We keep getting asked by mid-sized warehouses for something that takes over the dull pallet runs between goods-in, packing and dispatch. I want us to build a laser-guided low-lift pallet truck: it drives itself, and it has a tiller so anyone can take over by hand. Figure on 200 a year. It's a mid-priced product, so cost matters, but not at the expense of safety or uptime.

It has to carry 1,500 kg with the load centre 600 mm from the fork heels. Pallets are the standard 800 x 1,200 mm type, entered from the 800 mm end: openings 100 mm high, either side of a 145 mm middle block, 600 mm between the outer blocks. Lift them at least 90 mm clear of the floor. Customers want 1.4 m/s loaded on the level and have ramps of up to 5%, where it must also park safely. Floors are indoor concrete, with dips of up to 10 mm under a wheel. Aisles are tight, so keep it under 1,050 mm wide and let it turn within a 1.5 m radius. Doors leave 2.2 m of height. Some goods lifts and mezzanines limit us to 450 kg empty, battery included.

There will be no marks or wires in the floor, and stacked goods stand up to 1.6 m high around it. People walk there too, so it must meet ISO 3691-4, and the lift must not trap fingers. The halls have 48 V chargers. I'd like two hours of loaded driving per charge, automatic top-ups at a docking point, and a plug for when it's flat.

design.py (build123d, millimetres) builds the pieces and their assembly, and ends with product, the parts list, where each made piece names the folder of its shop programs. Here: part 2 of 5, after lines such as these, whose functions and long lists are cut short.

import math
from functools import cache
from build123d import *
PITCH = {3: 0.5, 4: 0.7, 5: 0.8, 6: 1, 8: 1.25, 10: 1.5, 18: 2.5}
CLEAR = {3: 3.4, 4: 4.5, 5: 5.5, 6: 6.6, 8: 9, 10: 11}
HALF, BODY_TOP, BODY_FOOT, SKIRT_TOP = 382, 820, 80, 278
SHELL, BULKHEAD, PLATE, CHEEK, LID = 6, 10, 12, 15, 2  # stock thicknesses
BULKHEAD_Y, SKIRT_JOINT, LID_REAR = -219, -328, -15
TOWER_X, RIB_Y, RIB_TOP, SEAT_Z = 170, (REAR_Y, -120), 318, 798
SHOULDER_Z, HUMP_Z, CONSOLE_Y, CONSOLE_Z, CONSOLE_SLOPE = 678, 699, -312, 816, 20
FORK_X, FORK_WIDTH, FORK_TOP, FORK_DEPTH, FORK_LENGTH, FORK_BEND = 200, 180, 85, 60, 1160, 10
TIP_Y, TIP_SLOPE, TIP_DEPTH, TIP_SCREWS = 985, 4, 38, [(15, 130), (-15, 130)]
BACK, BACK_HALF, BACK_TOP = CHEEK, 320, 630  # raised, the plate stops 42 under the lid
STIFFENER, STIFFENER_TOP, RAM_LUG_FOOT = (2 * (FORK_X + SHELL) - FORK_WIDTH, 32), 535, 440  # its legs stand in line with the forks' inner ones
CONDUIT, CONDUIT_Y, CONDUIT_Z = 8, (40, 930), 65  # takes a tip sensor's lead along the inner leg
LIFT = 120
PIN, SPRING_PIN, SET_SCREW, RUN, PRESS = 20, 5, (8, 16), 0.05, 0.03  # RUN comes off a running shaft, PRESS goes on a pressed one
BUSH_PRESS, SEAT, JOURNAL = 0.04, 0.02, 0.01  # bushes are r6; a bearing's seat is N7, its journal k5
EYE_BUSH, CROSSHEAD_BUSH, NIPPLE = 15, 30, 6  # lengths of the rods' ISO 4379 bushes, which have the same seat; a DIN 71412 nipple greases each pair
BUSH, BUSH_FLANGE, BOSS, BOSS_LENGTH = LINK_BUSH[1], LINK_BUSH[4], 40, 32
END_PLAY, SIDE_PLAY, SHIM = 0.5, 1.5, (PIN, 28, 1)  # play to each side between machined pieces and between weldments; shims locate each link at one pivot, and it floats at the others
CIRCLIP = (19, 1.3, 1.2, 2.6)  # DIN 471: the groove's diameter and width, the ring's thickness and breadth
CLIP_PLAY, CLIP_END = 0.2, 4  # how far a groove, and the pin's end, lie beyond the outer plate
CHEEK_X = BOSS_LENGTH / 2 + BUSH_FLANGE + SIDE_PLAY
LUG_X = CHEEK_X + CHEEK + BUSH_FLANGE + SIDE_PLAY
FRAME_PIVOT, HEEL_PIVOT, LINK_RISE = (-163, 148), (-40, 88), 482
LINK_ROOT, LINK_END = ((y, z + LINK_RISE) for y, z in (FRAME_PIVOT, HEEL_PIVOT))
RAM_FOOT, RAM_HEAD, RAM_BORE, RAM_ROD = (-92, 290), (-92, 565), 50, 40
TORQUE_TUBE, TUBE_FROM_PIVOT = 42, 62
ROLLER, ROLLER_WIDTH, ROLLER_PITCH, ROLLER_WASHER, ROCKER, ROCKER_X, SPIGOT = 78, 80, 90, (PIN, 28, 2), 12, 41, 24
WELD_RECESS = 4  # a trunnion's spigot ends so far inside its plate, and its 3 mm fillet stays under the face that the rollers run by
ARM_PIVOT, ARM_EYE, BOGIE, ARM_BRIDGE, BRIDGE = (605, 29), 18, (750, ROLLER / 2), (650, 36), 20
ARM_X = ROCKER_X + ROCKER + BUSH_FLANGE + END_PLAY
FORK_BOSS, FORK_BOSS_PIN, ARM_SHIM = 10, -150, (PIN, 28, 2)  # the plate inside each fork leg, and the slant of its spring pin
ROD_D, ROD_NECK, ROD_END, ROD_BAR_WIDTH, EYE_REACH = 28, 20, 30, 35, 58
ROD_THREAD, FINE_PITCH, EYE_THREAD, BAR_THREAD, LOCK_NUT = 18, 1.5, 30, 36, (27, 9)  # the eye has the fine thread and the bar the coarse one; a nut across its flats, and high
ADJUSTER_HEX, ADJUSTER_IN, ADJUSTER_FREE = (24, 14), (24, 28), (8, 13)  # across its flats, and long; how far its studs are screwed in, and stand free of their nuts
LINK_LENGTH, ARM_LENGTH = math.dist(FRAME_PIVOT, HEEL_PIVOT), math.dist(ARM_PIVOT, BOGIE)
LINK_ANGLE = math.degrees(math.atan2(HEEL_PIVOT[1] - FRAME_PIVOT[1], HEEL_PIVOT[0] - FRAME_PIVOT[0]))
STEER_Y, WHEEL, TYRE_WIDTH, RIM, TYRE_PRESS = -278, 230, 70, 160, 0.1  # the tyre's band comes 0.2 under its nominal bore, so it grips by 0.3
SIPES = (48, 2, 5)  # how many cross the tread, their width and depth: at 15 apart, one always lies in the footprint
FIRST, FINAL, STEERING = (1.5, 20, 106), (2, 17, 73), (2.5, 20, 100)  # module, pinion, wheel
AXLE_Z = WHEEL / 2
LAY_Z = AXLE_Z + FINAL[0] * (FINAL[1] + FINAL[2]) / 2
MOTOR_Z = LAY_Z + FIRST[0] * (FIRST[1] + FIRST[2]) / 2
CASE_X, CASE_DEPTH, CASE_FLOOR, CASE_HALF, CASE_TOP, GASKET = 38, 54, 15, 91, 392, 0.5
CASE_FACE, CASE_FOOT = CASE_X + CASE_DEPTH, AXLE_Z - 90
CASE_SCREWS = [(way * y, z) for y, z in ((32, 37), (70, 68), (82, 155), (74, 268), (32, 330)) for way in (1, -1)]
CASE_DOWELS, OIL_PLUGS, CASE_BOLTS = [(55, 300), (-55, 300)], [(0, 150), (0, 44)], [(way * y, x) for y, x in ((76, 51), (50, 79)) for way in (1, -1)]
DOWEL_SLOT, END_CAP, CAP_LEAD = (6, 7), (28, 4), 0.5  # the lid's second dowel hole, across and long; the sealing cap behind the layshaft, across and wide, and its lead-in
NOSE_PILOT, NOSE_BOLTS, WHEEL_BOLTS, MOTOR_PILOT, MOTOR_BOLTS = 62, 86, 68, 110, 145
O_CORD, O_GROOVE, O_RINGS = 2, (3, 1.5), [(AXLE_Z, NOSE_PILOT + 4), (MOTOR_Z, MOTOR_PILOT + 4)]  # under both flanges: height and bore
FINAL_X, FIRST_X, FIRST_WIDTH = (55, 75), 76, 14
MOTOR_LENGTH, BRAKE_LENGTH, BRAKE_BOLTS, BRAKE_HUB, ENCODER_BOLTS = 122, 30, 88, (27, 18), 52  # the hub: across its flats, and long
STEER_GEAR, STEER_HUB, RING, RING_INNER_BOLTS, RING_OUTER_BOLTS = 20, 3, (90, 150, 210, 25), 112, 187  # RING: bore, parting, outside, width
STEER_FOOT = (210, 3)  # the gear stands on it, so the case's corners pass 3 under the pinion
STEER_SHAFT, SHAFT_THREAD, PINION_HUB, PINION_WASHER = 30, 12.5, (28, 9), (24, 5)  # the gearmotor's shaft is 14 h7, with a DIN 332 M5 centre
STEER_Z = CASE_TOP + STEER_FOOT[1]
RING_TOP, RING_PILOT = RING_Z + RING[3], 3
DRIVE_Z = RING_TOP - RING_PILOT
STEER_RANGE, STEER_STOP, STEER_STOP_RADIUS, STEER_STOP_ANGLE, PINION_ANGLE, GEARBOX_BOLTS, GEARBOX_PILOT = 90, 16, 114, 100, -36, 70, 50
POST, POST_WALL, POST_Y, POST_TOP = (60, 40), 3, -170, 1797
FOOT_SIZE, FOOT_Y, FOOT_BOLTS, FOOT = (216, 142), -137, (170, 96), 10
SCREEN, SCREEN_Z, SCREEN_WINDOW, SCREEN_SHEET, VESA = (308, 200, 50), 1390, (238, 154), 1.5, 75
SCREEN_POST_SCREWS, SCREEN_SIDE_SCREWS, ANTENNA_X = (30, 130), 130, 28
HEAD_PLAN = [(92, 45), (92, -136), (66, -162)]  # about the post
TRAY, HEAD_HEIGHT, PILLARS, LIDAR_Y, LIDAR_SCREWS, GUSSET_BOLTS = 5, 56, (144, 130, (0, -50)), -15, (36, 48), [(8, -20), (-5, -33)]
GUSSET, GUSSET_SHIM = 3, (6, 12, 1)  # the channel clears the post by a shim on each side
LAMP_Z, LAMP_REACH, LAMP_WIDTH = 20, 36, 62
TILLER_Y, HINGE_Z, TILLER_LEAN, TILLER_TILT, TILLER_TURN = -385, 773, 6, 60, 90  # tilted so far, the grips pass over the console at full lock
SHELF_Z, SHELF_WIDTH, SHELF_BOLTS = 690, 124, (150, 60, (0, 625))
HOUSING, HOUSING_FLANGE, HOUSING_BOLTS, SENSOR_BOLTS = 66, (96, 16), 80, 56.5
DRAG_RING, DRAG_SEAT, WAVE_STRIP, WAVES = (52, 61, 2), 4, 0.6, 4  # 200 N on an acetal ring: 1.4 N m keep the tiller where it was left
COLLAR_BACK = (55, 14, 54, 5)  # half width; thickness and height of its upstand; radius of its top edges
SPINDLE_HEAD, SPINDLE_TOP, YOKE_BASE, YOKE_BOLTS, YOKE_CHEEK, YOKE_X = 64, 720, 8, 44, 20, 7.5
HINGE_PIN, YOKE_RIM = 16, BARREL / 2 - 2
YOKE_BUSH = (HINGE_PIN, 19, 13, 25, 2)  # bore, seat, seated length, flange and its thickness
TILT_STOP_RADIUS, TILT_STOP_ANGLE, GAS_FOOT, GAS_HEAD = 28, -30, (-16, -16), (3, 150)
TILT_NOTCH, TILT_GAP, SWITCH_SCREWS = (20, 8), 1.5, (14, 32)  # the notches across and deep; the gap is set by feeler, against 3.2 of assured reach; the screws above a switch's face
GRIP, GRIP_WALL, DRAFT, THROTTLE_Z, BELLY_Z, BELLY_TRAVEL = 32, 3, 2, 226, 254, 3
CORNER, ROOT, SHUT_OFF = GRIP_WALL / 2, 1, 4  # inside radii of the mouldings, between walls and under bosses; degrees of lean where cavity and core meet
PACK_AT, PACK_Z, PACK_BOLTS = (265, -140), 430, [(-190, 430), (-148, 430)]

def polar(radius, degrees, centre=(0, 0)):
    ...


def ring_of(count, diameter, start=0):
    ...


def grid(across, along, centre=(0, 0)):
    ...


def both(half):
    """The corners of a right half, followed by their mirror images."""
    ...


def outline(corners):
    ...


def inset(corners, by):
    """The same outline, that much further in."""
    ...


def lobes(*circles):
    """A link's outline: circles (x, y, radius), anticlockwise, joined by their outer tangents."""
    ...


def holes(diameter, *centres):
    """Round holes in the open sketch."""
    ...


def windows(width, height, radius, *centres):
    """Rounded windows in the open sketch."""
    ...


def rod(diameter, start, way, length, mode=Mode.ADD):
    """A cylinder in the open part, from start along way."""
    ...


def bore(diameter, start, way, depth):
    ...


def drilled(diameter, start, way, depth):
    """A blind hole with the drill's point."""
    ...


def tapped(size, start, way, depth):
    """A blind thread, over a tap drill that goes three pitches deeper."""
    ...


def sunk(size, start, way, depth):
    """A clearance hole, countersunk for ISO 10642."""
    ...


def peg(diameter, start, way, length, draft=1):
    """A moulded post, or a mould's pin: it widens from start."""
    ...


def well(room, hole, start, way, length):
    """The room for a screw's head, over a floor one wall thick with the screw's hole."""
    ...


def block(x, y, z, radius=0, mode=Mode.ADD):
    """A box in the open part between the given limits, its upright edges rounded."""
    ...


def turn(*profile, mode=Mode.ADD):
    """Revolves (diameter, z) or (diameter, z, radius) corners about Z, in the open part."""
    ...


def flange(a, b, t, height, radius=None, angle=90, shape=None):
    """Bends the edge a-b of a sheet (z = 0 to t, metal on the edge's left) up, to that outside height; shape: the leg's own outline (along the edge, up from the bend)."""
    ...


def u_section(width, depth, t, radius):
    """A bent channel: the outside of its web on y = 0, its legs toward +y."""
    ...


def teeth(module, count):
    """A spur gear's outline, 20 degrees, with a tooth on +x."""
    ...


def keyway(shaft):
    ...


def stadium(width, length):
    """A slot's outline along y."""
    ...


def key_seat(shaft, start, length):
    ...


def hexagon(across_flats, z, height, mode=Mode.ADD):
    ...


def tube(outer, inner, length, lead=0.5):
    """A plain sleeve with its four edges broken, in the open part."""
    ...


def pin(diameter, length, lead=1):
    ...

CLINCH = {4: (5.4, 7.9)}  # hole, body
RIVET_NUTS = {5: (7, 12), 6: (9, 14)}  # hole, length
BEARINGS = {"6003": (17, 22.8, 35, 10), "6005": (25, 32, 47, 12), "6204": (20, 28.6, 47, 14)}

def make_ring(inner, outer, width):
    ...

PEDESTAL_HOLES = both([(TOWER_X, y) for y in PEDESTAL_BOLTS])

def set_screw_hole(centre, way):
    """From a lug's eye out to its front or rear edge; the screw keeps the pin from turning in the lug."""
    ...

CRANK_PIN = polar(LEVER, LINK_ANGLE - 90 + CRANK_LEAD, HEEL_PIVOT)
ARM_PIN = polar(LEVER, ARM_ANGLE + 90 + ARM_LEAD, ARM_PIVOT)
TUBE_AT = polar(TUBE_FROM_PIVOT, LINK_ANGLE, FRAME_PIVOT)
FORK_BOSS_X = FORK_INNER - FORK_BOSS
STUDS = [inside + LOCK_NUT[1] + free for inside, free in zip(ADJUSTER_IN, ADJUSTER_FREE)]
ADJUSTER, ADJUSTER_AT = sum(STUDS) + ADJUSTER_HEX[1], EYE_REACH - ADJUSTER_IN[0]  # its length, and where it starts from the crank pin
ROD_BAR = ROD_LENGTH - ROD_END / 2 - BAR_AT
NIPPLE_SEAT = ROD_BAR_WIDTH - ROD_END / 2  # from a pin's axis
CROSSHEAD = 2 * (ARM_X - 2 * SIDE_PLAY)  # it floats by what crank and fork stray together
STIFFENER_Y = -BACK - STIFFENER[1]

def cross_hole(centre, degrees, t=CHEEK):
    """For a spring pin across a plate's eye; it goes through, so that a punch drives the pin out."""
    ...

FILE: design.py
@cache
def make_conduit_bush():
    half = CONDUIT / 2
    with BuildPart() as bush:
        block((-half, half), (-half, half), (-2, 0), 1.5)
        block((0.9 - half, half - 0.9), (0.9 - half, half - 0.9), (0, 8), 0.6)
        bore(4.2, (0, 0, -2), (0, 0, 1), 10)
    return bush.part


@cache
def make_tip_sensor():
    # Looks ahead of a fork from under its tip; its lenses are tilted up by the tip's slope, so the beam is level
    with BuildPart() as sensor:
        block((-22, 22), (-14, 26), (-22, 0), 3)
        for x in (10, -10):
            rod(12, (x, 25, -12), (0, *polar(1, TIP_SLOPE)), 3)
        for x, _ in TIP_SCREWS:
            bore(4, (x, 0, 0), (0, 0, -1), 10)
    return sensor.part


@cache
def make_fork_boss():
    # Doubles a fork's leg at the roller arm's pivot, and keeps the rod pin in; a 4 mm fillet runs along its front, top and rear, clear of the spring pin's two mouths, and then it is reamed with the leg and cross-drilled
    foot, top, rear, mouth = 1 - ARM_EYE, 28, 32, polar(ARM_EYE, FORK_BOSS_PIN)
    front = [(mouth[0] - (z - mouth[1]) * math.tan(math.radians(FORK_BOSS_PIN)), z) for z in (top, foot)]  # square to the spring pin
    with BuildPart() as boss:
        with BuildSketch():
            add(outline([(*front[0], 4), (*front[1], 6), (12, foot, 10), (rear, -5, 6), (rear, top, 4)]))
            holes(PIN, (0, 0))
        extrude(amount=FORK_BOSS)
        bore(SPRING_PIN, (*mouth, FORK_BOSS / 2), (*polar(-1, FORK_BOSS_PIN), 0), 2 * rear)
    return boss.part


@cache
def make_heel_lug():
    # Takes the crank's pin
    front = HEEL_PIVOT[0] - 26
    with BuildPart() as lug:
        with BuildSketch():
            add(outline([(-BACK, 32), (-BACK, 160), (-42, 118), (front, 112, 12), (front, 44, 10)]))
            holes(PIN, HEEL_PIVOT)
        extrude(amount=CHEEK)
        set_screw_hole(HEEL_PIVOT, -1)
    return lug.part


@cache
def make_link_lug():
    # Takes an upper link
    y, z = LINK_END
    with BuildPart() as lug:
        with BuildSketch():
            add(outline([(-BACK, z - 46), (-BACK, z + 46), (y - 31, z + 26, 24), (y - 31, z - 26, 24)]))
            holes(BOSS + 0.2, LINK_END)
        extrude(amount=PLATE)
    return lug.part


@cache
def make_ram_lug():
    # The ram's head is pinned between two; their tails are let into the stiffener
    y, z = RAM_HEAD
    with BuildPart() as lug:
        with BuildSketch():
            add(outline([(-BACK, RAM_LUG_FOOT), (-BACK, z + 56), (y - 26, z + 26, 20), (y - 26, z - 28, 16), (y + 30, z - 28, 8), (STIFFENER_Y - 4, RAM_LUG_FOOT)]))
            holes(PIN, RAM_HEAD)
        extrude(amount=CHEEK)
        set_screw_hole(RAM_HEAD, -1)
    return lug.part


@cache
def make_crank_cheek():
    # Lower link of the carriage, with the lever that pushes a rod
    with BuildPart() as cheek:
        with BuildSketch():
            add(lobes((*FRAME_PIVOT, 23), (*CRANK_PIN, 18), (*HEEL_PIVOT, 20), (*TUBE_AT, 31)))
            holes(PIN, FRAME_PIVOT, CRANK_PIN)
            holes(BUSH, HEEL_PIVOT)
            holes(TORQUE_TUBE + 0.3, TUBE_AT)
        extrude(amount=CHEEK)
        cross_hole(FRAME_PIVOT, LINK_ANGLE - 90)
    return cheek.part


TUBE_LENGTH = 2 * (FORK_X + CHEEK_X + CHEEK + 6)


@cache
def make_torque_tube():
    with BuildPart() as torque:
        turn((TORQUE_TUBE - 10, 0), (TORQUE_TUBE, 0), (TORQUE_TUBE, TUBE_LENGTH), (TORQUE_TUBE - 10, TUBE_LENGTH))
    return torque.part


@cache
def make_link_plate():
    # Parallel to the crank, so the carriage stays upright
    with BuildPart() as link:
        with BuildSketch():
            add(lobes((0, 0, 20), (LINK_LENGTH, 0, 20)))
            holes(PIN, (0, 0), (LINK_LENGTH, 0))
        extrude(amount=CHEEK)
        for x in (0, LINK_LENGTH):
            cross_hole((x, 0), 90 - LINK_ANGLE)
    return link.part


def pin_blank(half, lead=1):
    """A pivot pin about its middle, in the open part."""
    d = PIN - RUN
    turn((0, -half), (d - 2 * lead, -half), (d, lead - half), (d, half - lead), (d - 2 * lead, half), (0, half))


@cache
def make_pin(half, *crossed):
    """Cross-drilled that far from its middle."""
    with BuildPart() as pivot:
        pin_blank(half)
        for z in crossed:
            bore(SPRING_PIN, (-PIN, 0, z), (1, 0, 0), 2 * PIN)
    return pivot.part


@cache
def make_clipped_pin(grip):
    """With a circlip's groove beyond grip at each end."""
    groove, width, *_ = CIRCLIP
    with BuildPart() as pivot:
        pin_blank(grip + CLIP_END, 0.3)
        for z in (grip + CLIP_PLAY, -grip - CLIP_PLAY - width):
            turn((groove, z), (PIN, z), (PIN, z + width), (groove, z + width), mode=Mode.SUBTRACT)
    return pivot.part


def make_pivot_pin():
    return make_pin(CHEEK_X + CHEEK, CHEEK_X + CHEEK / 2, -CHEEK_X - CHEEK / 2)


def make_cylinder_pin():
    return make_clipped_pin(CHEEK_X + CHEEK)


def make_heel_pin():
    return make_clipped_pin(LUG_X + CHEEK)


def make_arm_pivot():
    # One spring pin holds it, so the fork's width doesn't matter to it
    return make_pin(FORK_WIDTH / 2, FORK_BOSS_X + FORK_BOSS / 2)


def make_crank_pin():
    return make_pin(LUG_X - END_PLAY)


def make_rod_pin():
    return make_pin(FORK_BOSS_X - SIDE_PLAY / 2)


@cache
def make_rod_eye():
    """Square bar along z, the pin's hole on x; its nipple points to the floor."""
    with BuildPart() as eye:
        block((-ROD_BAR_WIDTH / 2, ROD_BAR_WIDTH / 2), (-ROD_END / 2, NIPPLE_SEAT), (-ROD_END / 2 - 2, EYE_REACH))
        bore(BUSH, (-ROD_END, 0, 0), (1, 0, 0), 2 * ROD_END)
        bore(NIPPLE, (0, 0, 0), (0, 1, 0), NIPPLE_SEAT)
        drilled(ROD_THREAD - FINE_PITCH, (0, 0, EYE_REACH), (0, 0, -1), EYE_THREAD + 3 * FINE_PITCH)
        bore(ROD_THREAD, (0, 0, EYE_REACH), (0, 0, -1), EYE_THREAD)
    return eye.part


@cache
def make_rod_adjuster():
    # Levels a fork from below while both ends of the rod stay pinned: its two right-hand threads differ by 1 mm a turn, which is 4.5 at the rollers, for three turns each way
    fine, coarse = FINE_PITCH, PITCH[ROD_THREAD]
    with BuildPart() as adjuster:
        turn((0, 0), (ROD_THREAD - 2 * fine, 0), (ROD_THREAD, fine), (ROD_THREAD, ADJUSTER - coarse), (ROD_THREAD - 2 * coarse, ADJUSTER), (0, ADJUSTER))
        hexagon(ADJUSTER_HEX[0], STUDS[0], ADJUSTER_HEX[1])
    return adjuster.part


@cache
def make_push_rod():
    # Runs inside a fork from crank to roller arm and carries 30 kN, against 80 that buckle it
    with BuildPart() as bar:
        turn((0, 0), (ROD_NECK, 0), (ROD_NECK, 20), (ROD_D, 24), (ROD_D, ROD_BAR - 0.5), (ROD_D - 1, ROD_BAR), (0, ROD_BAR))
        tapped(ROD_THREAD, (0, 0, ROD_BAR), (0, 0, -1), BAR_THREAD)
    return bar.part


@cache
def make_crosshead():
    """The rod meets it from -x; its nipple is reached through the roller window, with the forks up."""
    with BuildPart() as head:
        block((-ROD_END / 2, NIPPLE_SEAT), (-ROD_END / 2, ROD_END / 2), (-CROSSHEAD / 2, CROSSHEAD / 2))
        bore(BUSH, (0, 0, -CROSSHEAD / 2), (0, 0, 1), CROSSHEAD)
        bore(NIPPLE, (0, 0, 0), (1, 0, 0), NIPPLE_SEAT)
    return head.part


@cache
def make_arm_cheek():
    # Swings a bogie down as the forks rise
    with BuildPart() as cheek:
        with BuildSketch():
            add(lobes((ARM_PIVOT[0] - 4, ARM_PIVOT[1], ARM_EYE), (*BOGIE, 20), (*ARM_PIN, ROD_END / 2)))
            holes(BUSH, ARM_PIVOT, BOGIE)
            holes(PIN, ARM_PIN)
            holes(CLEAR[10], ARM_BRIDGE)
        extrude(amount=CHEEK)
    return cheek.part


@cache
def make_arm_bridge():
    with BuildPart() as bridge:
        pin(BRIDGE, 2 * ARM_X, 0.5)
        tapped(10, (0, 0, 0), (0, 0, 1), 18)
        tapped(10, (0, 0, 2 * ARM_X), (0, 0, -1), 18)
    return bridge.part


@cache
def make_rocker_plate():
    axles = both([(ROLLER_PITCH / 2, 0)])
    with BuildPart() as plate:
        with BuildSketch():
            add(lobes((*axles[0], 20), (0, 0, 23), (*axles[1], 20), (0, 0, 23)))
            holes(SPIGOT, (0, 0))
            holes(PIN, *axles)
        extrude(amount=ROCKER)
        for axle in axles:
            cross_hole(axle, 90, ROCKER)
    return plate.part


@cache
def make_trunnion():
    # Its spigot, too wide to pass the bush, is pressed into the rocker plate as far as its shoulder, and welded in the recess that it leaves
    end = ARM_X + CHEEK - ROCKER_X
    with BuildPart() as trunnion:
        turn((0, WELD_RECESS), (SPIGOT - 1, WELD_RECESS), (SPIGOT + PRESS, WELD_RECESS + 0.5), (SPIGOT + PRESS, ROCKER), (PIN - RUN, ROCKER), (PIN - RUN, end - 1), (PIN - 2, end), (0, end))
    return trunnion.part


ROLLER_SEAT = ROCKER_X - ROLLER_WASHER[2] - END_PLAY / 2 - BEARINGS["6204"][3]


@cache
def make_roller_axle():
    # Straight and g6: with the forks up it is knocked out sideways to change a roller
    end = ROCKER_X + ROCKER
    half = [(PIN - JOURNAL, end - 1), (PIN - JOURNAL - 2, end), (0, end)]
    with BuildPart() as axle:
        turn(*half, *((d, -z) for d, z in half[::-1]))
        for way in (1, -1):
            bore(SPRING_PIN, (-PIN, 0, way * (end - ROCKER / 2)), (1, 0, 0), 2 * PIN)
    return axle.part


@cache
def make_roller():
    end = ROLLER_WIDTH / 2
    half = [(40, ROLLER_SEAT), (47 - SEAT, ROLLER_SEAT), (47 - SEAT, end), (ROLLER, end, 4)]
    with BuildPart() as roller:
        turn(*half, *((p[0], -p[1], *p[2:]) for p in half[::-1]))
    return roller.part


RAM_EYE = 2 * (CHEEK_X - SIDE_PLAY)
RAM_CLOSED = RAM_HEAD[1] - RAM_FOOT[1]


@cache
def make_cylinder():
    # Single-acting: the load lowers it
    floor, gland = 56, 56 + 24 + LIFT
    with BuildPart() as barrel:
        turn((0, 32), (60, 32), (60, 222), (64, 222), (64, 238), (RAM_ROD + 0.1, 238), (RAM_ROD + 0.1, gland), (RAM_BORE + 0.1, gland), (RAM_BORE + 0.1, floor), (0, floor))
        extrude(Plane.YZ * outline([(-20, 32), (-20, -20, 19), (20, -20, 19), (20, 32)]), RAM_EYE / 2, both=True)
        bore(PIN, (-20, 0, 0), (1, 0, 0), 40)
        rod(20, (26, 0, 45), (1, 0, 0), 18)  # G1/4 port with its burst valve
    return barrel.part


@cache
def make_ram():
    with BuildPart() as ram:
        turn((0, 56), (RAM_BORE, 56), (RAM_BORE, 80), (RAM_ROD, 80), (RAM_ROD, RAM_CLOSED - 30), (0, RAM_CLOSED - 30))
        extrude(Plane.YZ * outline([(-20, RAM_CLOSED - 30), (-20, RAM_CLOSED + 20, 19), (20, RAM_CLOSED + 20, 19), (20, RAM_CLOSED - 30)]), RAM_EYE / 2, both=True)
        bore(PIN, (-20, 0, RAM_CLOSED), (1, 0, 0), 40)
    return ram.part


PACK_FACE = TOWER_X + PLATE / 2 - PACK_AT[0]


@cache
def make_power_pack():
    # Motor, valve block and tank
    with BuildPart() as pack:
        block((PACK_FACE, 50), (-64, 42), (-26, 26), 6)
        turn((0, -156), (118, -156, 14), (118, -36), (126, -36), (126, -26), (0, -26))  # tank
        turn((0, 26), (120, 26), (120, 40), (110, 40), (110, 178), (114, 178), (114, 212, 8), (50, 212), (46, 220), (0, 220))  # motor
        rod(34, (30, 42, 0), (0, 1, 0), 44)  # lowering valve
        block((-50, -30), (42, 60), (-10, 10))  # G1/4 pressure port with its elbow
        rod(26, (50, -12, -60), (1, 0, 0), 30)  # filler
        rod(30, (76, -12, -74), (0, 0, 1), 50)
        for y in (-16, 16):
            rod(12, (50, y, 194), (1, 0, 0), 22)  # terminals
        for y, z in PACK_BOLTS:
            bore(10, (PACK_FACE, y - PACK_AT[1], z - PACK_Z), (1, 0, 0), 20)
    return pack.part


# ---------------------------------------------------------------- wheel unit; round pieces have their z on the truck's x, as measured from the tyre
CASE_OUTLINE = [(CASE_HALF, CASE_FOOT, 89), (CASE_HALF, CASE_TOP, 4), (-CASE_HALF, CASE_TOP, 4), (-CASE_HALF, CASE_FOOT, 89)]
CASE_LID_OUTLINE = both([(CASE_HALF, CASE_FOOT, 89), (CASE_HALF, 285, 40), (45, 345, 20)])
NOSE_HOLES = [(y, AXLE_Z + z) for y, z in ring_of(6, NOSE_BOLTS)]
MOTOR_HOLES = [(y, MOTOR_Z + z) for y, z in ring_of(4, MOTOR_BOLTS, 45)]
GEAR_ROOMS = [(AXLE_Z, 78), (LAY_Z, 84), (MOTOR_Z, 21)]  # height, radius
LID_X, LID_SEAT = CASE_FACE + 0.8 * GASKET, 11  # the gasket is squeezed by a fifth; the lid's bearing floats 0.4
LAY_ENDS = (CASE_X + CASE_FLOOR, CASE_FACE + 1)  # the shoulders that its bearings sit against
PINION_FOOT = STEER_Z - DRIVE_Z
PINION_TEETH = PINION_FOOT + STEER_GEAR + 2
PINION_TOP = PINION_TEETH + PINION_HUB[1]
SHAFT_END = PINION_TOP - STEER_SHAFT  # 1 short, so that the washer clamps the pinion on the shoulder
WHEEL_KEY, LAY_KEY, MOTOR_KEY, STEER_KEY = (25, 44, 23), (20, FIRST_X + 1, 14), (14, FIRST_X + 0.5, 14), (14, SHAFT_END + 2, 25)
MOTOR_REAR = CASE_X - MOTOR_LENGTH
BRAKE_REAR = MOTOR_REAR - BRAKE_LENGTH
HUB_REAR = MOTOR_REAR - 1 - BRAKE_HUB[1]
BRAKE_KEY = (14, HUB_REAR + 2, 14)
PINION_AT = polar(STEERING[0] * (STEERING[1] + STEERING[2]) / 2, PINION_ANGLE)
GEARBOX_HOLES = [polar(GEARBOX_BOLTS / 2, PINION_ANGLE + 45 + 90 * k, PINION_AT) for k in range(4)]
STEER_STOPS = [polar(STEER_STOP_RADIUS, 90 + way * STEER_STOP_ANGLE) for way in (1, -1)]


@cache
def gear_room():
    with BuildSketch() as room:
        for z, radius in GEAR_ROOMS:
            with Locations((0, z)):
                Circle(radius)
        fillet([v for v in room.vertices() if abs(v.X) > 5 and min(abs(v.Y - z) for z in (AXLE_Z, LAY_Z, MOTOR_Z)) > 1], 8)
    return room.sketch


@cache
def make_gear_case():
    """Lies on its back, with the truck's (y, z) about the steering axis."""
    with BuildPart() as case:
        extrude(outline(CASE_OUTLINE), CASE_DEPTH)
        extrude(Pos(0, 0, CASE_FLOOR) * gear_room(), CASE_DEPTH, dir=(0, 0, 1), mode=Mode.SUBTRACT)
        bore(NOSE_PILOT, (0, AXLE_Z, 0), (0, 0, 1), CASE_FLOOR)
        bore(36, (0, MOTOR_Z, 0), (0, 0, 1), CASE_FLOOR)
        bore(MOTOR_PILOT, (0, MOTOR_Z, 0), (0, 0, 1), 4)
        for z, inner in O_RINGS:
            add(Pos(0, z) * make_ring(inner, inner + 2 * O_GROOVE[0], O_GROOVE[1]), mode=Mode.SUBTRACT)
        bore(BEARINGS["6003"][2] - SEAT, (0, LAY_Z, CASE_FLOOR), (0, 0, -1), 10)
        bore(END_CAP[0], (0, LAY_Z, 0), (0, 0, 1), CASE_FLOOR)  # an anvil backs the inner ring through it while the layshaft is pressed in
        add(Solid.make_cone(END_CAP[0] / 2 + CAP_LEAD, END_CAP[0] / 2, CAP_LEAD, Plane((0, LAY_Z, 0))), mode=Mode.SUBTRACT)
        for y, z in NOSE_HOLES + MOTOR_HOLES[2:]:
            bore(8, (y, z, 0), (0, 0, 1), CASE_FLOOR)
        for y, z in MOTOR_HOLES[:2]:
            tapped(8, (y, z, 0), (0, 0, 1), 16)
        for y, z in CASE_SCREWS:
            tapped(5, (y, z, CASE_DEPTH), (0, 0, -1), 12)
        for y, z in CASE_DOWELS:
            drilled(6, (y, z, CASE_DEPTH), (0, 0, -1), 12)
        for y, x in CASE_BOLTS:
            tapped(10, (y, CASE_TOP, x - CASE_X), (0, -1, 0), 25)
    return case.part


@cache
def make_end_cap():
    """A rubber-coated steel cup, open toward the bearing."""
    across, width = END_CAP
    with BuildPart() as cap:
        turn((0, 0), (across, 0), (across, width - 0.5), (across - 0.6, width), (across - 3, width), (across - 3, 1.5), (0, 1.5))
    return cap.part


@cache
def make_case_gasket():
    with BuildPart() as gasket:
        with BuildSketch():
            add(outline(CASE_LID_OUTLINE))
            add(gear_room(), mode=Mode.SUBTRACT)
            holes(CLEAR[5], *CASE_SCREWS)
            holes(6.5, *CASE_DOWELS)
        extrude(amount=GASKET)
    return gasket.part


def dowel_slot():
    # It points at the round hole, so the first dowel places the lid and the second only clocks it
    return Pos(*CASE_DOWELS[1]) * Rot(0, 0, 90) * stadium(*DOWEL_SLOT)


@cache
def make_case_lid():
    with BuildPart() as lid:
        with BuildSketch():
            add(outline(CASE_LID_OUTLINE))
            holes(6, CASE_DOWELS[0])
            add(dowel_slot(), mode=Mode.SUBTRACT)
            holes(10, *OIL_PLUGS)  # filler at the oil's level, and drain
        extrude(amount=CHEEK)
        bore(BEARINGS["6003"][2], (0, LAY_Z, 0), (0, 0, 1), LID_SEAT)
        bore(28, (0, LAY_Z, 0), (0, 0, 1), LID_SEAT + 1)
        for y, z in CASE_SCREWS:
            sunk(5, (y, z, CHEEK), (0, 0, -1), CHEEK)
    return lid.part


@cache
def make_axle_housing():
    # Reaches into the dished wheel, with seats for two 6005 bearings and the seal
    pilot, seat = NOSE_PILOT - RUN, BEARINGS["6005"][2] - SEAT
    with BuildPart() as housing:
        turn((48, -21), (62, -21), (64, -20), (64, CASE_X - 10), (104, CASE_X - 10), (104, CASE_X), (pilot, CASE_X), (pilot, 44), (pilot - 2, 45), (48, 45), (seat, 44.5), (seat, 29), (40, 29), (40, -0.8), (seat, -0.8), (seat, -20.5))
        for y, z in ring_of(6, NOSE_BOLTS, 90):
            bore(CLEAR[8], (y, z, CASE_X - 10), (0, 0, 1), 10)
    return housing.part


@cache
def make_wheel_shaft():
    with BuildPart() as shaft:
        turn((0, -39), (38, -39), (40 - RUN, -38), (40 - RUN, -34), (88, -34), (88, -23), (30, -23), (30, -14), (29, -13), (25 + JOURNAL, -13), (25 + JOURNAL, 66.5), (24, 67.5), (0, 67.5))
        key_seat(*WHEEL_KEY)
        tapped(8, (0, 0, 67.5), (0, 0, -1), 18)
        for x, y in ring_of(6, WHEEL_BOLTS):
            bore(8, (x, y, -34), (0, 0, 1), 11)
    return shaft.part


@cache
def make_bearing_spacer():
    # Takes the end screw's pull from one inner ring to the other, past the balls
    with BuildPart() as spacer:
        tube(31, 25.2, 30, 0.3)
    return spacer.part


@cache
def make_wheel_hub():
    with BuildPart() as hub:
        turn((40, -43), (RIM + 2, -43), (RIM + 4, -42), (RIM + 4, -TYRE_WIDTH / 2), (RIM + TYRE_PRESS, -TYRE_WIDTH / 2), (RIM + TYRE_PRESS, TYRE_WIDTH / 2 - 1), (RIM - 2, TYRE_WIDTH / 2), (RIM - 18, TYRE_WIDTH / 2), (RIM - 18, -34), (40, -34))
        for x, y in ring_of(6, WHEEL_BOLTS):
            bore(CLEAR[8], (x, y, -43), (0, 0, 1), 9)
    return hub.part


@cache
def make_tyre():
    with BuildPart() as tyre:
        turn((RIM, -TYRE_WIDTH / 2), (WHEEL, -TYRE_WIDTH / 2, 8), (WHEEL, TYRE_WIDTH / 2, 8), (RIM, TYRE_WIDTH / 2))
        count, width, depth = SIPES
        with PolarLocations(WHEEL / 2, count, 180 / count):
            Box(2 * depth, width, 2 * TYRE_WIDTH, mode=Mode.SUBTRACT)
    return tyre.part


@cache
def make_wheel_gear():
    with BuildPart() as gear:
        extrude(Pos(0, 0, FINAL_X[0]) * teeth(FINAL[0], FINAL[2]), FINAL_X[1] - FINAL_X[0], dir=(0, 0, 1))
        rod(42, (0, 0, 43), (0, 0, 1), FINAL_X[0] - 43)
        bore(25 + JOURNAL - PRESS, (0, 0, 43), (0, 0, 1), 40)  # the fit carries 240 N m, the key 145
        bore(38, (0, 0, 68), (0, 0, 1), 10)
        keyway(25)
    return gear.part


@cache
def make_shaft_washer(diameter, t, screw):
    with BuildPart() as washer:
        rod(diameter, (0, 0, 0), (0, 0, 1), t)
        sunk(screw, (0, 0, t), (0, 0, -1), t)
    return washer.part


def make_end_washer():
    return make_shaft_washer(36, SHELL, 8)


def make_pinion_washer():
    return make_shaft_washer(*PINION_WASHER, 5)


@cache
def make_layshaft():
    (a, b), root = LAY_ENDS, FINAL_X[0] - 1
    with BuildPart() as shaft:
        turn((0, a - 10), (16, a - 10), (17 + JOURNAL, a - 9.5), (17 + JOURNAL, a), (22, a), (22, root), (20 + PRESS, FIRST_X), (20 + PRESS, b - 0.4), (19.2, b), (17 + JOURNAL, b), (17 + JOURNAL, b + 9.5), (16, b + 10), (0, b + 10))
        extrude(Pos(0, 0, root) * teeth(FINAL[0], FINAL[1]), FIRST_X - root, dir=(0, 0, 1))
        key_seat(*LAY_KEY)
    return shaft.part


@cache
def make_spur_gear(module, count, start, width, shaft):
    with BuildPart() as gear:
        extrude(Pos(0, 0, start) * teeth(module, count), width, dir=(0, 0, 1))
        bore(shaft, (0, 0, start), (0, 0, 1), width)
        keyway(shaft)
    return gear.part


def make_lay_gear():
    return make_spur_gear(FIRST[0], FIRST[2], FIRST_X, FIRST_WIDTH, 20)


def make_motor_pinion():
    return make_spur_gear(FIRST[0], FIRST[1], FIRST_X, FIRST_WIDTH + 1, 14)


@cache
def make_steering_pinion():
    with BuildPart() as pinion:
        extrude(Pos(0, 0, PINION_FOOT) * teeth(STEERING[0], STEERING[1]), PINION_TEETH - PINION_FOOT, dir=(0, 0, 1))
        rod(PINION_HUB[0], (0, 0, PINION_TEETH), (0, 0, 1), PINION_HUB[1])
        turn((0, PINION_FOOT), (14, PINION_FOOT), (14, PINION_TOP - 0.5), (15, PINION_TOP), (0, PINION_TOP), mode=Mode.SUBTRACT)
        keyway(14)
    return pinion.part

@cache
def make_traction_motor():
    # 130 servo flange: pilot 110, four bolts on 145; its shaft ends are turned to order
    with BuildPart() as motor:
        block((-65, 65), (-65, 65), (CASE_X - 12, CASE_X), 10)
        turn((0, MOTOR_REAR), (120, MOTOR_REAR, 5), (120, CASE_X - 12), (MOTOR_PILOT - RUN, CASE_X - 12), (MOTOR_PILOT - RUN, CASE_X + 3), (0, CASE_X + 3))
        block((50, 70), (-22, 22), (MOTOR_REAR + 8, MOTOR_REAR + 44), 3)  # terminal box
        turn((0, MOTOR_REAR), (17.1, MOTOR_REAR), (17.1, MOTOR_REAR + 24), (70.6, MOTOR_REAR + 24), (70.6, CASE_X - 24), (19.1, CASE_X - 24), (19.1, CASE_X + 3), (0, CASE_X + 3), mode=Mode.SUBTRACT)
        for x, y in ring_of(4, MOTOR_BOLTS, 45):
            bore(CLEAR[8], (x, y, CASE_X - 12), (0, 0, 1), 12)
        for x, y in ring_of(3, BRAKE_BOLTS, 60):
            bore(5, (x, y, MOTOR_REAR), (0, 0, 1), 12)
    return motor.part


@cache
def make_traction_rotor():
    a, b, end = MOTOR_REAR + 24.1, CASE_X - 24.1, FIRST_X + FIRST_WIDTH + 1
    with BuildPart() as rotor:
        turn((0, BRAKE_REAR - 12), (8, BRAKE_REAR - 12), (8, HUB_REAR), (14 + PRESS, HUB_REAR), (14 + PRESS, MOTOR_REAR - 1), (17, MOTOR_REAR - 1), (17, a), (70, a), (70, b), (19, b), (19, FIRST_X), (14 + PRESS, FIRST_X), (14 + PRESS, end), (0, end))
        key_seat(*MOTOR_KEY)
        key_seat(*BRAKE_KEY)
    return rotor.part


@cache
def make_brake():
    with BuildPart() as brake:
        turn((34, BRAKE_REAR), (100, BRAKE_REAR, 2), (100, MOTOR_REAR), (34, MOTOR_REAR), (34, MOTOR_REAR - 3), (76.6, MOTOR_REAR - 3), (76.6, MOTOR_REAR - 11), (34, MOTOR_REAR - 11))
        for x, y in ring_of(3, BRAKE_BOLTS, 60):
            bore(CLEAR[5], (x, y, BRAKE_REAR), (0, 0, 1), BRAKE_LENGTH)
            bore(9.5, (x, y, BRAKE_REAR), (0, 0, 1), 6)
        for y in (ENCODER_BOLTS / 2, -ENCODER_BOLTS / 2):
            bore(3, (0, y, BRAKE_REAR), (0, 0, 1), 8)
    return brake.part


@cache
def make_brake_hub():
    # Keyed and pressed on the rotor; the disc floats along its flats
    with BuildPart() as hub:
        hexagon(BRAKE_HUB[0], HUB_REAR, BRAKE_HUB[1])
        bore(14, (0, 0, HUB_REAR), (0, 0, 1), BRAKE_HUB[1])
        keyway(14)
    return hub.part


@cache
def make_brake_disc():
    with BuildPart() as disc:
        rod(76, (0, 0, 0), (0, 0, 1), 7)
        hexagon(BRAKE_HUB[0] + 2 * RUN, 0, 7, Mode.SUBTRACT)
    return disc.part


@cache
def make_encoder():
    with BuildPart() as encoder:
        turn((0, BRAKE_REAR - 16), (42, BRAKE_REAR - 16, 2), (42, BRAKE_REAR - 3), (60, BRAKE_REAR - 3), (60, BRAKE_REAR), (9, BRAKE_REAR), (9, BRAKE_REAR - 4), (32.6, BRAKE_REAR - 4), (32.6, BRAKE_REAR - 13), (0, BRAKE_REAR - 13))
        for y in (ENCODER_BOLTS / 2, -ENCODER_BOLTS / 2):
            bore(CLEAR[3], (0, y, BRAKE_REAR - 3), (0, 0, 1), 3)
    return encoder.part


@cache
def make_steering_gear():
    foot, top = -STEER_FOOT[1], STEER_GEAR + STEER_HUB
    with BuildPart() as gear:
        extrude(teeth(STEERING[0], STEERING[2]), STEER_GEAR, dir=(0, 0, 1))
        turn((0, STEER_GEAR), (RING[1] - 6, STEER_GEAR), (RING[1] - 6, top), (RING[0] - RUN, top), (RING[0] - RUN, top + 3), (RING[0] - 2, top + 4), (0, top + 4))
        rod(STEER_FOOT[0], (0, 0, 0), (0, 0, -1), -foot)
        turn((0, foot), (70, foot), (66, foot + 2), (66, top + 2), (70, top + 4), (0, top + 4), mode=Mode.SUBTRACT)
        for x, y in ring_of(12, RING_INNER_BOLTS, 15):
            bore(8, (x, y, foot), (0, 0, 1), top - foot)
        bore(8, (0, STEER_STOP_RADIUS, 0), (0, 0, 1), STEER_GEAR)
        for y, x in CASE_BOLTS:
            sunk(10, (x, y, STEER_GEAR), (0, 0, -1), STEER_GEAR - foot)
    return gear.part


@cache
def make_slewing_inner():
    hole, parting, _, width = RING
    with BuildPart() as ring:
        turn((hole, 0), (parting - 4, 0), (parting - 4, 6), (parting + 8, width / 2), (parting - 4, width - 6), (parting - 4, width), (hole, width))
        for x, y in ring_of(12, RING_INNER_BOLTS, 15):
            bore(CLEAR[8], (x, y, 0), (0, 0, 1), width)
            bore(14, (x, y, width - 9), (0, 0, 1), 9)
    return ring.part


@cache
def make_slewing_outer():
    _, parting, outside, width = RING
    with BuildPart() as ring:
        turn((outside - RUN, 0), (parting - 3.9, 0), (parting - 3.9, 6), (parting + 8.1, width / 2), (parting - 3.9, width - 6), (parting - 3.9, width), (outside - 1, width), (outside - RUN, width - 0.5))
        for x, y in ring_of(12, RING_OUTER_BOLTS, 15):
            bore(8, (x, y, 0), (0, 0, 1), width)
    return ring.part


@cache
def make_drive_plate(recess=RING_PILOT):
    # Bolted on the pedestals; the pilots of ring and steering motor are cut in one set-up and fix the gears' centres
    ear = TOWER_X + 16
    with BuildPart() as plate:
        with BuildSketch():
            add(outline([(ear, 52, 10), (125, 52, 20), (70, 128, 50), (-70, 128, 50), (-125, 52, 20), (-ear, 52, 10), (-ear, -60, 20), (-60, -116, 60), (70, -116, 30), (140, -134, 14), (ear, -96, 20)]))
            holes(RING[1] + 4, (0, 0))
            holes(CLEAR[8], *ring_of(12, RING_OUTER_BOLTS, 15))
            holes(CLEAR[10], *PEDESTAL_HOLES)
            holes(GEARBOX_PILOT, PINION_AT)
            holes(5, *GEARBOX_HOLES)
            holes(STEER_STOP, *STEER_STOPS)
            holes(12, (0, STEER_STOP_RADIUS))
        extrude(amount=CHEEK)
        if recess:
            bore(RING[2], (0, 0, 0), (0, 0, 1), recess)
    return plate.part


@cache
def make_steering_stop():
    # Hangs through the drive plate, and meets the gear's dog just past the range
    with BuildPart() as stop:
        turn((0, -37), (STEER_STOP - 1.5, -37), (STEER_STOP - 0.5, -36.5), (STEER_STOP - 0.5, -CHEEK - 1), (STEER_STOP + 2 * PRESS, -CHEEK), (STEER_STOP + 2 * PRESS, 0), (20, 0), (20, 2.5), (19, 3), (0, 3))
    return stop.part


@cache
def make_steering_gearbox():
    """z = 0 is the underside of the drive plate."""
    with BuildPart() as box:
        block((-31, 31), (-31, 31), (CHEEK, CHEEK + 10), 5)
        turn((17.1, CHEEK - 10), (GEARBOX_PILOT - RUN, CHEEK - 10), (GEARBOX_PILOT - RUN, CHEEK), (58, CHEEK), (58, 84), (0, 84), (0, 50), (40.6, 50), (40.6, 30), (17.1, 30))
        rod(60, (0, 0, 84), (0, 0, 1), 14)
        bore(17.1, (0, 0, 0), (0, 0, 1), 31)
        for x, y in ring_of(4, GEARBOX_BOLTS, 45):
            bore(CLEAR[5], (x, y, CHEEK), (0, 0, 1), 10)
        turn((0, 98), (58, 98), (58, 172), (52, 172), (52, 196, 4), (0, 196))  # servo motor and encoder
        block((-14, 14), (24, 38), (140, 190), 2)
    return box.part


@cache
def make_steering_shaft():
    with BuildPart() as shaft:
        turn((0, SHAFT_END), (13, SHAFT_END), (14 - SEAT, SHAFT_END + 0.5), (14 - SEAT, PINION_TOP), (17, PINION_TOP), (17, 30.1), (40, 30.1), (40, 49.9), (0, 49.9))
        bore(5, (0, 0, SHAFT_END), (0, 0, 1), SHAFT_THREAD)
        key_seat(*STEER_KEY)
    return shaft.part


@cache
def make_proximity_switch(reach):
    """M12 x 1; its lock nut bears on z = 0 and its face lies reach below."""
    with BuildPart() as switch:
        rod(12, (0, 0, -reach), (0, 0, 1), 50)
        hexagon(17, 0, 4)
    return switch.part


# ---------------------------------------------------------------- post, screen and head
def box_tube(size, wall, start, end):
    block((-size[0] / 2, size[0] / 2), (-size[1] / 2, size[1] / 2), (start, end), 1.5 * wall)
    block((wall - size[0] / 2, size[0] / 2 - wall), (wall - size[1] / 2, size[1] / 2 - wall), (start, end), 0.5 * wall, Mode.SUBTRACT)


def tray(corners, t, height):
    """A sheet with every edge bent up, to that outside outline and height; its corners stay open."""
    flat, base, edges = [Vector(*p[:2]) for p in inset(corners, 2 * t)], [], []
    for a, b in zip(flat, [*flat[1:], flat[0]]):
        along = (b - a).normalized()
        a, b, inward = a + along * t, b - along * t, Vector(-along.Y, along.X) * t
        base += [a + inward * 0.5, a, b, b + inward * 0.5]
        edges.append(((a.X, a.Y), (b.X, b.Y)))
    extrude(outline([(p.X, p.Y) for p in base]), t, dir=(0, 0, 1))
    for a, b in edges:
        flange(a, b, t, height)


@cache
def make_post():
    with BuildPart() as post:
        box_tube(POST, POST_WALL, 0, POST_TOP - BODY_TOP)
        for x, z in grid(*SCREEN_POST_SCREWS, (0, SCREEN_Z - BODY_TOP)):
            bore(RIVET_NUTS[5][0], (x, -POST[1] / 2, z), (0, 1, 0), POST_WALL)
        bore(22, (0, -POST[1] / 2, SCREEN_Z - BODY_TOP), (0, 1, 0), POST_WALL)
        for y, z in GUSSET_BOLTS:
            bore(RIVET_NUTS[6][0], (-POST[0] / 2, y, POST_TOP - BODY_TOP + z), (1, 0, 0), POST[0])
    return post.part


@cache
def make_post_foot():
    with BuildPart() as foot:
        with BuildSketch():
            RectangleRounded(*FOOT_SIZE, 4)
            windows(48, 30, 8, (0, POST_Y - FOOT_Y))
        extrude(amount=FOOT)
        for x, y in grid(*FOOT_BOLTS):
            sunk(10, (x, y, FOOT), (0, 0, -1), FOOT)
    return foot.part


SCREEN_SIDE_Y = 14  # the side screws, ahead of the post
SCREEN_BACK = SCREEN[0] - 2 * SCREEN_SHEET - 0.4


@cache
def make_screen_back():
    width, half = SCREEN_BACK, SCREEN[1] / 2 - SCREEN_SHEET - 0.5
    with BuildPart() as back:
        extrude(Plane.XZ * u_section(width, 24, LID, LID), half, both=True)
        for diameter, spots in ((CLEAR[5], grid(*SCREEN_POST_SCREWS)), (CLEAR[4], grid(VESA, VESA)), (22, [(0, 0)])):
            for x, y in spots:
                bore(diameter, (x, y, 0), (0, 0, 1), LID)
        for way in (1, -1):
            bore(CLINCH[4][0], (-width / 2, way * SCREEN_SIDE_SCREWS / 2, SCREEN_SIDE_Y), (1, 0, 0), width)
    return back.part


@cache
def make_screen_case():
    """Lies on its face."""
    (width, height, depth), t = SCREEN, SCREEN_SHEET
    with BuildPart() as case:
        tray([(-width / 2, -height / 2), (width / 2, -height / 2), (width / 2, height / 2), (-width / 2, height / 2)], t, depth)  # corners folded with a relief
        block((-SCREEN_WINDOW[0] / 2, SCREEN_WINDOW[0] / 2), (-SCREEN_WINDOW[1] / 2, SCREEN_WINDOW[1] / 2), (0, t), 2, Mode.SUBTRACT)
        for way in (1, -1):
            bore(CLEAR[4], (-width / 2, way * SCREEN_SIDE_SCREWS / 2, depth - SCREEN_SIDE_Y), (1, 0, 0), width)
            bore(CLEAR[6], (way * ANTENNA_X, height / 2, depth / 2), (0, -1, 0), t)
    return case.part


@cache
def make_touch_screen():
    """Its VESA 75 feet stand on z = 0."""
    face = SCREEN[2] - LID - SCREEN_SHEET - 0.5
    with BuildPart() as screen:
        block((-132, 132), (-86, 86), (18, face), 4)
        block((-80, 80), (-52, 52), (14, 18), 4)
        for x, y in grid(VESA, VESA):
            rod(10, (x, y, 0), (0, 0, 1), 14)
            bore(4, (x, y, 0), (0, 0, 1), 10)
    return screen.part


@cache
def make_antenna():
    with BuildPart() as antenna:
        turn((0, -9), (6, -9), (6, 0), (11, 0), (11, 12), (8, 16), (7, 58, 3), (0, 58))
    return antenna.part


GUSSET_SLOPE, GUSSET_RUN, GUSSET_FOOT, GUSSET_X = 28, 83, (-24, -45), POST[0] / 2 + GUSSET_SHIM[2] + GUSSET


@cache
def make_gusset():
    """About the middle of the post's top; its legs run back past the web's foot, relieved along the bends, and lie on both sides of the post."""
    t, top, (y, z), rear = GUSSET, polar(GUSSET_RUN, 180 - GUSSET_SLOPE, GUSSET_FOOT), GUSSET_FOOT, POST[1] / 2 - 2
    rise, relief = -top[1] / math.cos(math.radians(GUSSET_SLOPE)), 2 * t + 2
    web = Plane((0, y, z), x_dir=(1, 0, 0), z_dir=(0, *polar(1, 180 - GUSSET_SLOPE)))
    leg = [GUSSET_FOOT, top, polar(rise, 90 - GUSSET_SLOPE, top), (rear, 0), (rear, z, 5), (y + relief / math.sin(math.radians(GUSSET_SLOPE)), z, 5), polar(relief, 90 - GUSSET_SLOPE, GUSSET_FOOT)]
    with BuildPart() as gusset:
        extrude(web * u_section(2 * GUSSET_X, 80, t, t), GUSSET_RUN, both=True)
        extrude(Plane.YZ * outline(leg), 50, both=True, mode=Mode.INTERSECT)
        for y, z in GUSSET_BOLTS:
            bore(CLEAR[6], (-50, y, z), (1, 0, 0), 100)
    return gusset.part


@cache
def make_head_tray():
    with BuildPart() as plate:
        with BuildSketch():
            add(outline([(x, y, 4) for x, y, _ in inset(both(HEAD_PLAN), -2)]))
            holes(CLEAR[5], *grid(*PILLARS))
            windows(44, 26, 8, (0, 0))
        extrude(amount=TRAY)
    return plate.part


@cache
def make_head_pillar():
    # Holds the hood over the tray
    length = HEAD_HEIGHT - LID
    with BuildPart() as pillar:
        pin(12, length, 0.5)
        tapped(5, (0, 0, 0), (0, 0, 1), 12)
        tapped(5, (0, 0, length), (0, 0, -1), 12)
    return pillar.part


HEAD_FRONT = HEAD_PLAN[-1][1]
LAMP_BOLT_X, LAMP_LEAD = 16, 11


@cache
def make_head_hood():
    """Drawn upside down, turned over about y."""
    with BuildPart() as hood:
        tray(both(HEAD_PLAN)[::-1], LID, HEAD_HEIGHT - 0.5)  # corners folded with a relief
        for diameter, spots in ((CLEAR[5], grid(*PILLARS)), (CLEAR[3], grid(*LIDAR_SCREWS, (0, LIDAR_Y))), (18, [(0, LIDAR_Y)])):
            for x, y in spots:
                bore(diameter, (x, y, 0), (0, 0, 1), LID)
        for diameter, x in ((CLEAR[5], LAMP_BOLT_X), (CLEAR[5], -LAMP_BOLT_X), (LAMP_LEAD, 0)):
            bore(diameter, (x, HEAD_FRONT, HEAD_HEIGHT - LAMP_Z), (0, 1, 0), LID)
    return hood.part


@cache
def make_lidar():
    with BuildPart() as lidar:
        block((-32, 32), (-32, 32), (0, 24), 9)
        turn((0, 24), (58, 24), (58, 28), (54, 28), (54, 52, 20), (0, 52))
        for x, y in grid(*LIDAR_SCREWS):
            bore(3, (x, y, 0), (0, 0, 1), 8)
    return lidar.part


@cache
def make_lamp_bracket():
    t = 3
    with BuildPart() as bracket:
        extrude(Plane.XZ * u_section(LAMP_WIDTH + 2 * t, LAMP_REACH + 12, t, t), 13, both=True)
        extrude(Plane.YZ * outline([(-13, 0), (13, 0), (13, LAMP_REACH + 12, 12), (-13, LAMP_REACH + 12, 12)]), 50, both=True, mode=Mode.INTERSECT)
        bore(CLEAR[6], (-50, 0, LAMP_REACH), (1, 0, 0), 100)
        for diameter, x in ((CLEAR[5], LAMP_BOLT_X), (CLEAR[5], -LAMP_BOLT_X), (LAMP_LEAD, 0)):
            bore(diameter, (x, 0, 0), (0, 0, 1), t)
    return bracket.part


@cache
def make_spotlight():
    """Shines along z, about its pivot."""
    with BuildPart() as lamp:
        block((-LAMP_WIDTH / 2, LAMP_WIDTH / 2), (-27, 27), (-12, 24), 8)
        block((-26, 26), (-22, 22), (22, 24), 6, Mode.SUBTRACT)
        for x in (-22, -11, 11, 22):
            block((x - 1.5, x + 1.5), (-22, 22), (-24, -12))
        for way in (1, -1):
            bore(6, (way * LAMP_WIDTH / 2, 0, 0), (-way, 0, 0), 12)
    return lamp.part


# ---------------------------------------------------------------- tiller
SHELF_FRONT, SHELF_PLATE = TILLER_Y - 46, 8
FLANGE_TOP, HOUSING_FOOT = HOUSING_FLANGE[1], -50  # from the shelf
DRAG_FLOOR, DRAG_Z = FLANGE_TOP - DRAG_SEAT, FLANGE_TOP + 1 - DRAG_RING[2]
TURN_PIN, TURN_POST, TIGHT_EIGHT = 8, 10, 7.97  # the last is the reamer for hardened 8 mm pins; the spindle's pin meets two posts in the flange
TURN_STOP = TILLER_TURN + math.degrees(math.asin((TURN_PIN + TURN_POST) / 2 / (HOUSING_BOLTS / 2)))
HOUSING_STOPS = [polar(HOUSING_BOLTS / 2, way * TURN_STOP) for way in (1, -1)]
HOUSING_SUNK = ring_of(3, HOUSING_BOLTS, 60)
COLLAR_SCREWS = [polar(HOUSING_BOLTS / 2, angle) for angle in (145, -145)]
SENSOR_SCREWS = ring_of(2, SENSOR_BOLTS, 90)
TURN_PIN_Z, YOKE_TOP = FLANGE_TOP + 7.5, SPINDLE_TOP + YOKE_BASE
TILT_SWITCHES = both([(YOKE_X + YOKE_CHEEK / 2, YOKE_RIM + TILT_GAP)])  # their faces, over the two cheeks
SWITCH_HOLES = [(x, z + up) for x, z in TILT_SWITCHES for up in SWITCH_SCREWS]
GAS_EYE = Rot(TILLER_LEAN, 0, 0) * Pos(0, *GAS_HEAD)
GAS_LINE = GAS_EYE.position - Vector(0, *GAS_FOOT)


@cache
def make_tiller_shelf():
    """A channel with its top on z = 0, about the tiller's axis."""
    rear = BULKHEAD_Y - SHELF_PLATE - TILLER_Y
    with BuildPart() as shelf:
        extrude(Plane((0, -34, 0), x_dir=(1, 0, 0), z_dir=(0, 1, 0)) * u_section(SHELF_WIDTH, 100, SHELL, FORK_BEND - 2), rear + 34, dir=(0, 1, 0))
        extrude(Plane.YZ * outline([(-34, 0), (-34, -42), (rear, -100), (rear, 0)]), 100, both=True, mode=Mode.INTERSECT)
        block((-SHELF_WIDTH / 2 + 14, SHELF_WIDTH / 2 - 14), (SHELF_FRONT - TILLER_Y, -34), (-SHELL, 0))
        bore(HOUSING + 0.3, (0, 0, 0), (0, 0, -1), SHELL)
        for x, y in HOUSING_SUNK:
            bore(6, (x, y, 0), (0, 0, -1), SHELL)
    return shelf.part


@cache
def make_shelf_plate():
    with BuildPart() as plate:
        with BuildSketch():
            add(outline(both([(SHELF_BOLTS[0] / 2 + 15, SHELF_Z - 112, 8), (SHELF_BOLTS[0] / 2 + 15, SHELF_BOLTS[2][1] + 44, 8), (70, SHELF_Z + 10, 8)])))
            holes(CLEAR[10], *grid(*SHELF_BOLTS))
        extrude(amount=SHELF_PLATE)
    return plate.part


@cache
def make_tiller_housing():
    # Seats for two 6005 bearings and the friction ring
    top, foot, seat, room = FLANGE_TOP, HOUSING_FOOT, BEARINGS["6005"][2] - SEAT, DRAG_RING[1] + 1
    with BuildPart() as housing:
        turn((48, foot), (HOUSING - 2, foot), (HOUSING, foot + 1), (HOUSING, 0), (HOUSING_FLANGE[0], 0), (HOUSING_FLANGE[0], top), (room, top), (room, DRAG_FLOOR),
             (48, DRAG_FLOOR), (seat, DRAG_FLOOR - 0.5), (seat, DRAG_FLOOR - 12), (40, DRAG_FLOOR - 12), (40, foot + 12), (seat, foot + 12), (seat, foot + 0.5))
        for x, y in HOUSING_STOPS:
            bore(TURN_POST, (x, y, 0), (0, 0, 1), top)
        for x, y in HOUSING_SUNK:
            sunk(6, (x, y, top), (0, 0, -1), top)
        for x, y in COLLAR_SCREWS:
            bore(4, (x, y, 0), (0, 0, 1), top)
        for x, y in SENSOR_SCREWS:
            tapped(3, (x, y, foot), (0, 0, 1), 8)
    return housing.part


@cache
def make_tiller_spindle():
    # Hollow for the tiller's cable
    top, foot = SPINDLE_TOP - SHELF_Z, HOUSING_FOOT
    with BuildPart() as spindle:
        turn((12, foot - 26), (19, foot - 26), (20, foot - 25.5), (20, foot - 12), (21.6, foot - 12), (24, foot - 10.8), (24, foot - 2), (21.6, foot - 2), (21.6, foot + 2), (24, foot + 2), (25, foot + 2.5), (25, DRAG_FLOOR), (31, DRAG_FLOOR), (31, FLANGE_TOP + 1), (SPINDLE_HEAD, FLANGE_TOP + 1), (SPINDLE_HEAD, top), (16, top), (16, top - 3), (12, top - 3))
        for y in (YOKE_BOLTS / 2, -YOKE_BOLTS / 2):
            bore(8, (0, y, FLANGE_TOP + 1), (0, 0, 1), 20)
        drilled(TIGHT_EIGHT, (*polar(SPINDLE_HEAD / 2, 0), TURN_PIN_Z), (-1, 0, 0), 17)
    return spindle.part


def make_friction_ring():
    return make_ring(*DRAG_RING)


@cache
def make_wave_washer():
    """Stands on z = 0; its crests are drawn 0.3 into the friction ring."""
    (inner, outer, _), rise = DRAG_RING, DRAG_Z - DRAG_FLOOR + 0.3 - WAVE_STRIP
    strip = Plane.XZ * outline([(inner / 2, 0), (outer / 2, 0), (outer / 2, WAVE_STRIP), (inner / 2, WAVE_STRIP)])
    with BuildPart() as washer:
        for wave in range(WAVES):
            loft([Rot(0, 0, 360 * (wave + k / 12) / WAVES) * Pos(0, 0, rise * math.cos(math.pi * k / 12) ** 2) * strip for k in range(13)])
    return washer.part


@cache
def make_spindle_nut():
    with BuildPart() as nut:
        hexagon(32, -9, 8)
        rod(31, (0, 0, -1), (0, 0, 1), 1)
        bore(24, (0, 0, 0), (0, 0, -1), 9)
    return nut.part


@cache
def make_angle_sensor():
    """Hangs from z = 0, round the spindle's nut."""
    with BuildPart() as sensor:
        turn((42, 0), (64, 0), (64, -28, 2), (21, -28), (21, -25), (36.6, -25), (36.6, -15), (21, -15), (21, -13), (42, -13))
        for x, y in SENSOR_SCREWS:
            bore(CLEAR[3], (x, y, 0), (0, 0, -1), 28)
            bore(6.4, (x, y, -6), (0, 0, -1), 28)
    return sensor.part


COLLAR_TOP, COLLAR_REAR, COLLAR_SEAT = YOKE_TOP - SHELF_Z - 2, CONSOLE_Y - TILLER_Y - 1, FLANGE_TOP + GRIP_WALL


@cache
def collar_form(by):
    """The collar as a solid, by mm inside its skin; about the tiller's axis, z from the shelf."""
    dome = inset(both([(57, -10), (56, 22, 8), (40, COLLAR_TOP, 10)]), by)[:3]
    lean, (half, thick, top, crown) = math.tan(math.radians(DRAFT)), COLLAR_BACK
    step = [(0, 0), (COLLAR_TOP * lean, COLLAR_TOP, crown), (COLLAR_REAR - thick + COLLAR_TOP * lean, COLLAR_TOP, CORNER), (COLLAR_REAR - thick + top * lean, top, crown), (COLLAR_REAR - top * lean, top, crown), (COLLAR_REAR, 0)]
    with BuildPart() as form:
        extrude(Plane.YZ * outline(inset(step, by)), half, both=True)
        extrude(Plane.XZ * outline(both([(half - by, 0), (half - by - 2 * top * lean, 2 * top)])), 2 * COLLAR_REAR, both=True, mode=Mode.INTERSECT)
        flanks = form.faces().sort_by(Axis.X)
        fillet([edge for face in (flanks[0], flanks[-1]) for edge in face.edges().sort_by(Axis.Z)[1:]], CORNER + GRIP_WALL - by)
        turn((0, dome[0][1]), *((2 * r, z, radius) for r, z, radius in dome), (0, dome[2][1]))
        split(bisect_by=collar_foot().offset(-by / GRIP_WALL), keep=Keep.TOP)
    return form.part


def collar_foot():
    return Plane(HUMP_TOP.origin - (0, TILLER_Y, SHELF_Z), x_dir=(1, 0, 0), z_dir=HUMP_TOP.z_dir)


def collar_wells():
    # Seats for its own two screws, and holes through which a key reaches the flange's three
    return [well(7.6, CLEAR[4], (x, y, FLANGE_TOP), (0, 0, 1), 30) for x, y in COLLAR_SCREWS] + [peg(5.6, (x, y, COLLAR_TOP - 10), (0, 0, 1), 20, SHUT_OFF) for x, y in HOUSING_SUNK]


@cache
def make_tiller_collar():
    with BuildPart() as collar:
        add(collar_form(0))
        add(collar_form(GRIP_WALL), mode=Mode.SUBTRACT)
        add([peg(12.5, (x, y, FLANGE_TOP), (0, 0, 1), 30) & collar_form(GRIP_WALL / 2) for x, y in COLLAR_SCREWS])
        fillet(collar.edges(Select.NEW), ROOT)
        add(collar_wells(), mode=Mode.SUBTRACT)
        bore(SPINDLE_HEAD + 2, (0, 0, 0), (0, 0, 1), COLLAR_TOP)
    return collar.part


@cache
def make_yoke_base():
    with BuildPart() as base:
        with BuildSketch():
            Circle(SPINDLE_HEAD / 2)
            holes(CLEAR[8], (0, YOKE_BOLTS / 2), (0, -YOKE_BOLTS / 2))
            holes(12, (0, 0))
        extrude(amount=YOKE_BASE)
    return base.part


@cache
def make_yoke_cheek():
    """About the hinge; the ends of its curved slot stop the arm. A tilt switch lets the truck drive only while it sees the rim between the notches, from 13 to 47 degrees of tilt."""
    foot = YOKE_TOP - HINGE_Z
    with BuildPart() as cheek:
        with BuildSketch():
            Circle(YOKE_RIM)
            add(outline(both([(16, foot), (24, -25)])))
            holes(TILT_NOTCH[0], *(polar(YOKE_RIM - TILT_NOTCH[1] + TILT_NOTCH[0] / 2, 90 + TILLER_LEAN + a) for a in (0, TILLER_TILT)))
            holes(YOKE_BUSH[1], (0, 0))
            holes(6, GAS_FOOT)
            SlotArc(Edge.make_three_point_arc(*(polar(TILT_STOP_RADIUS, TILLER_LEAN + TILT_STOP_ANGLE + a) for a in (0.6, TILLER_TILT / 2, TILLER_TILT - 0.6))), 8.6, mode=Mode.SUBTRACT)
        extrude(amount=YOKE_CHEEK)
    return cheek.part
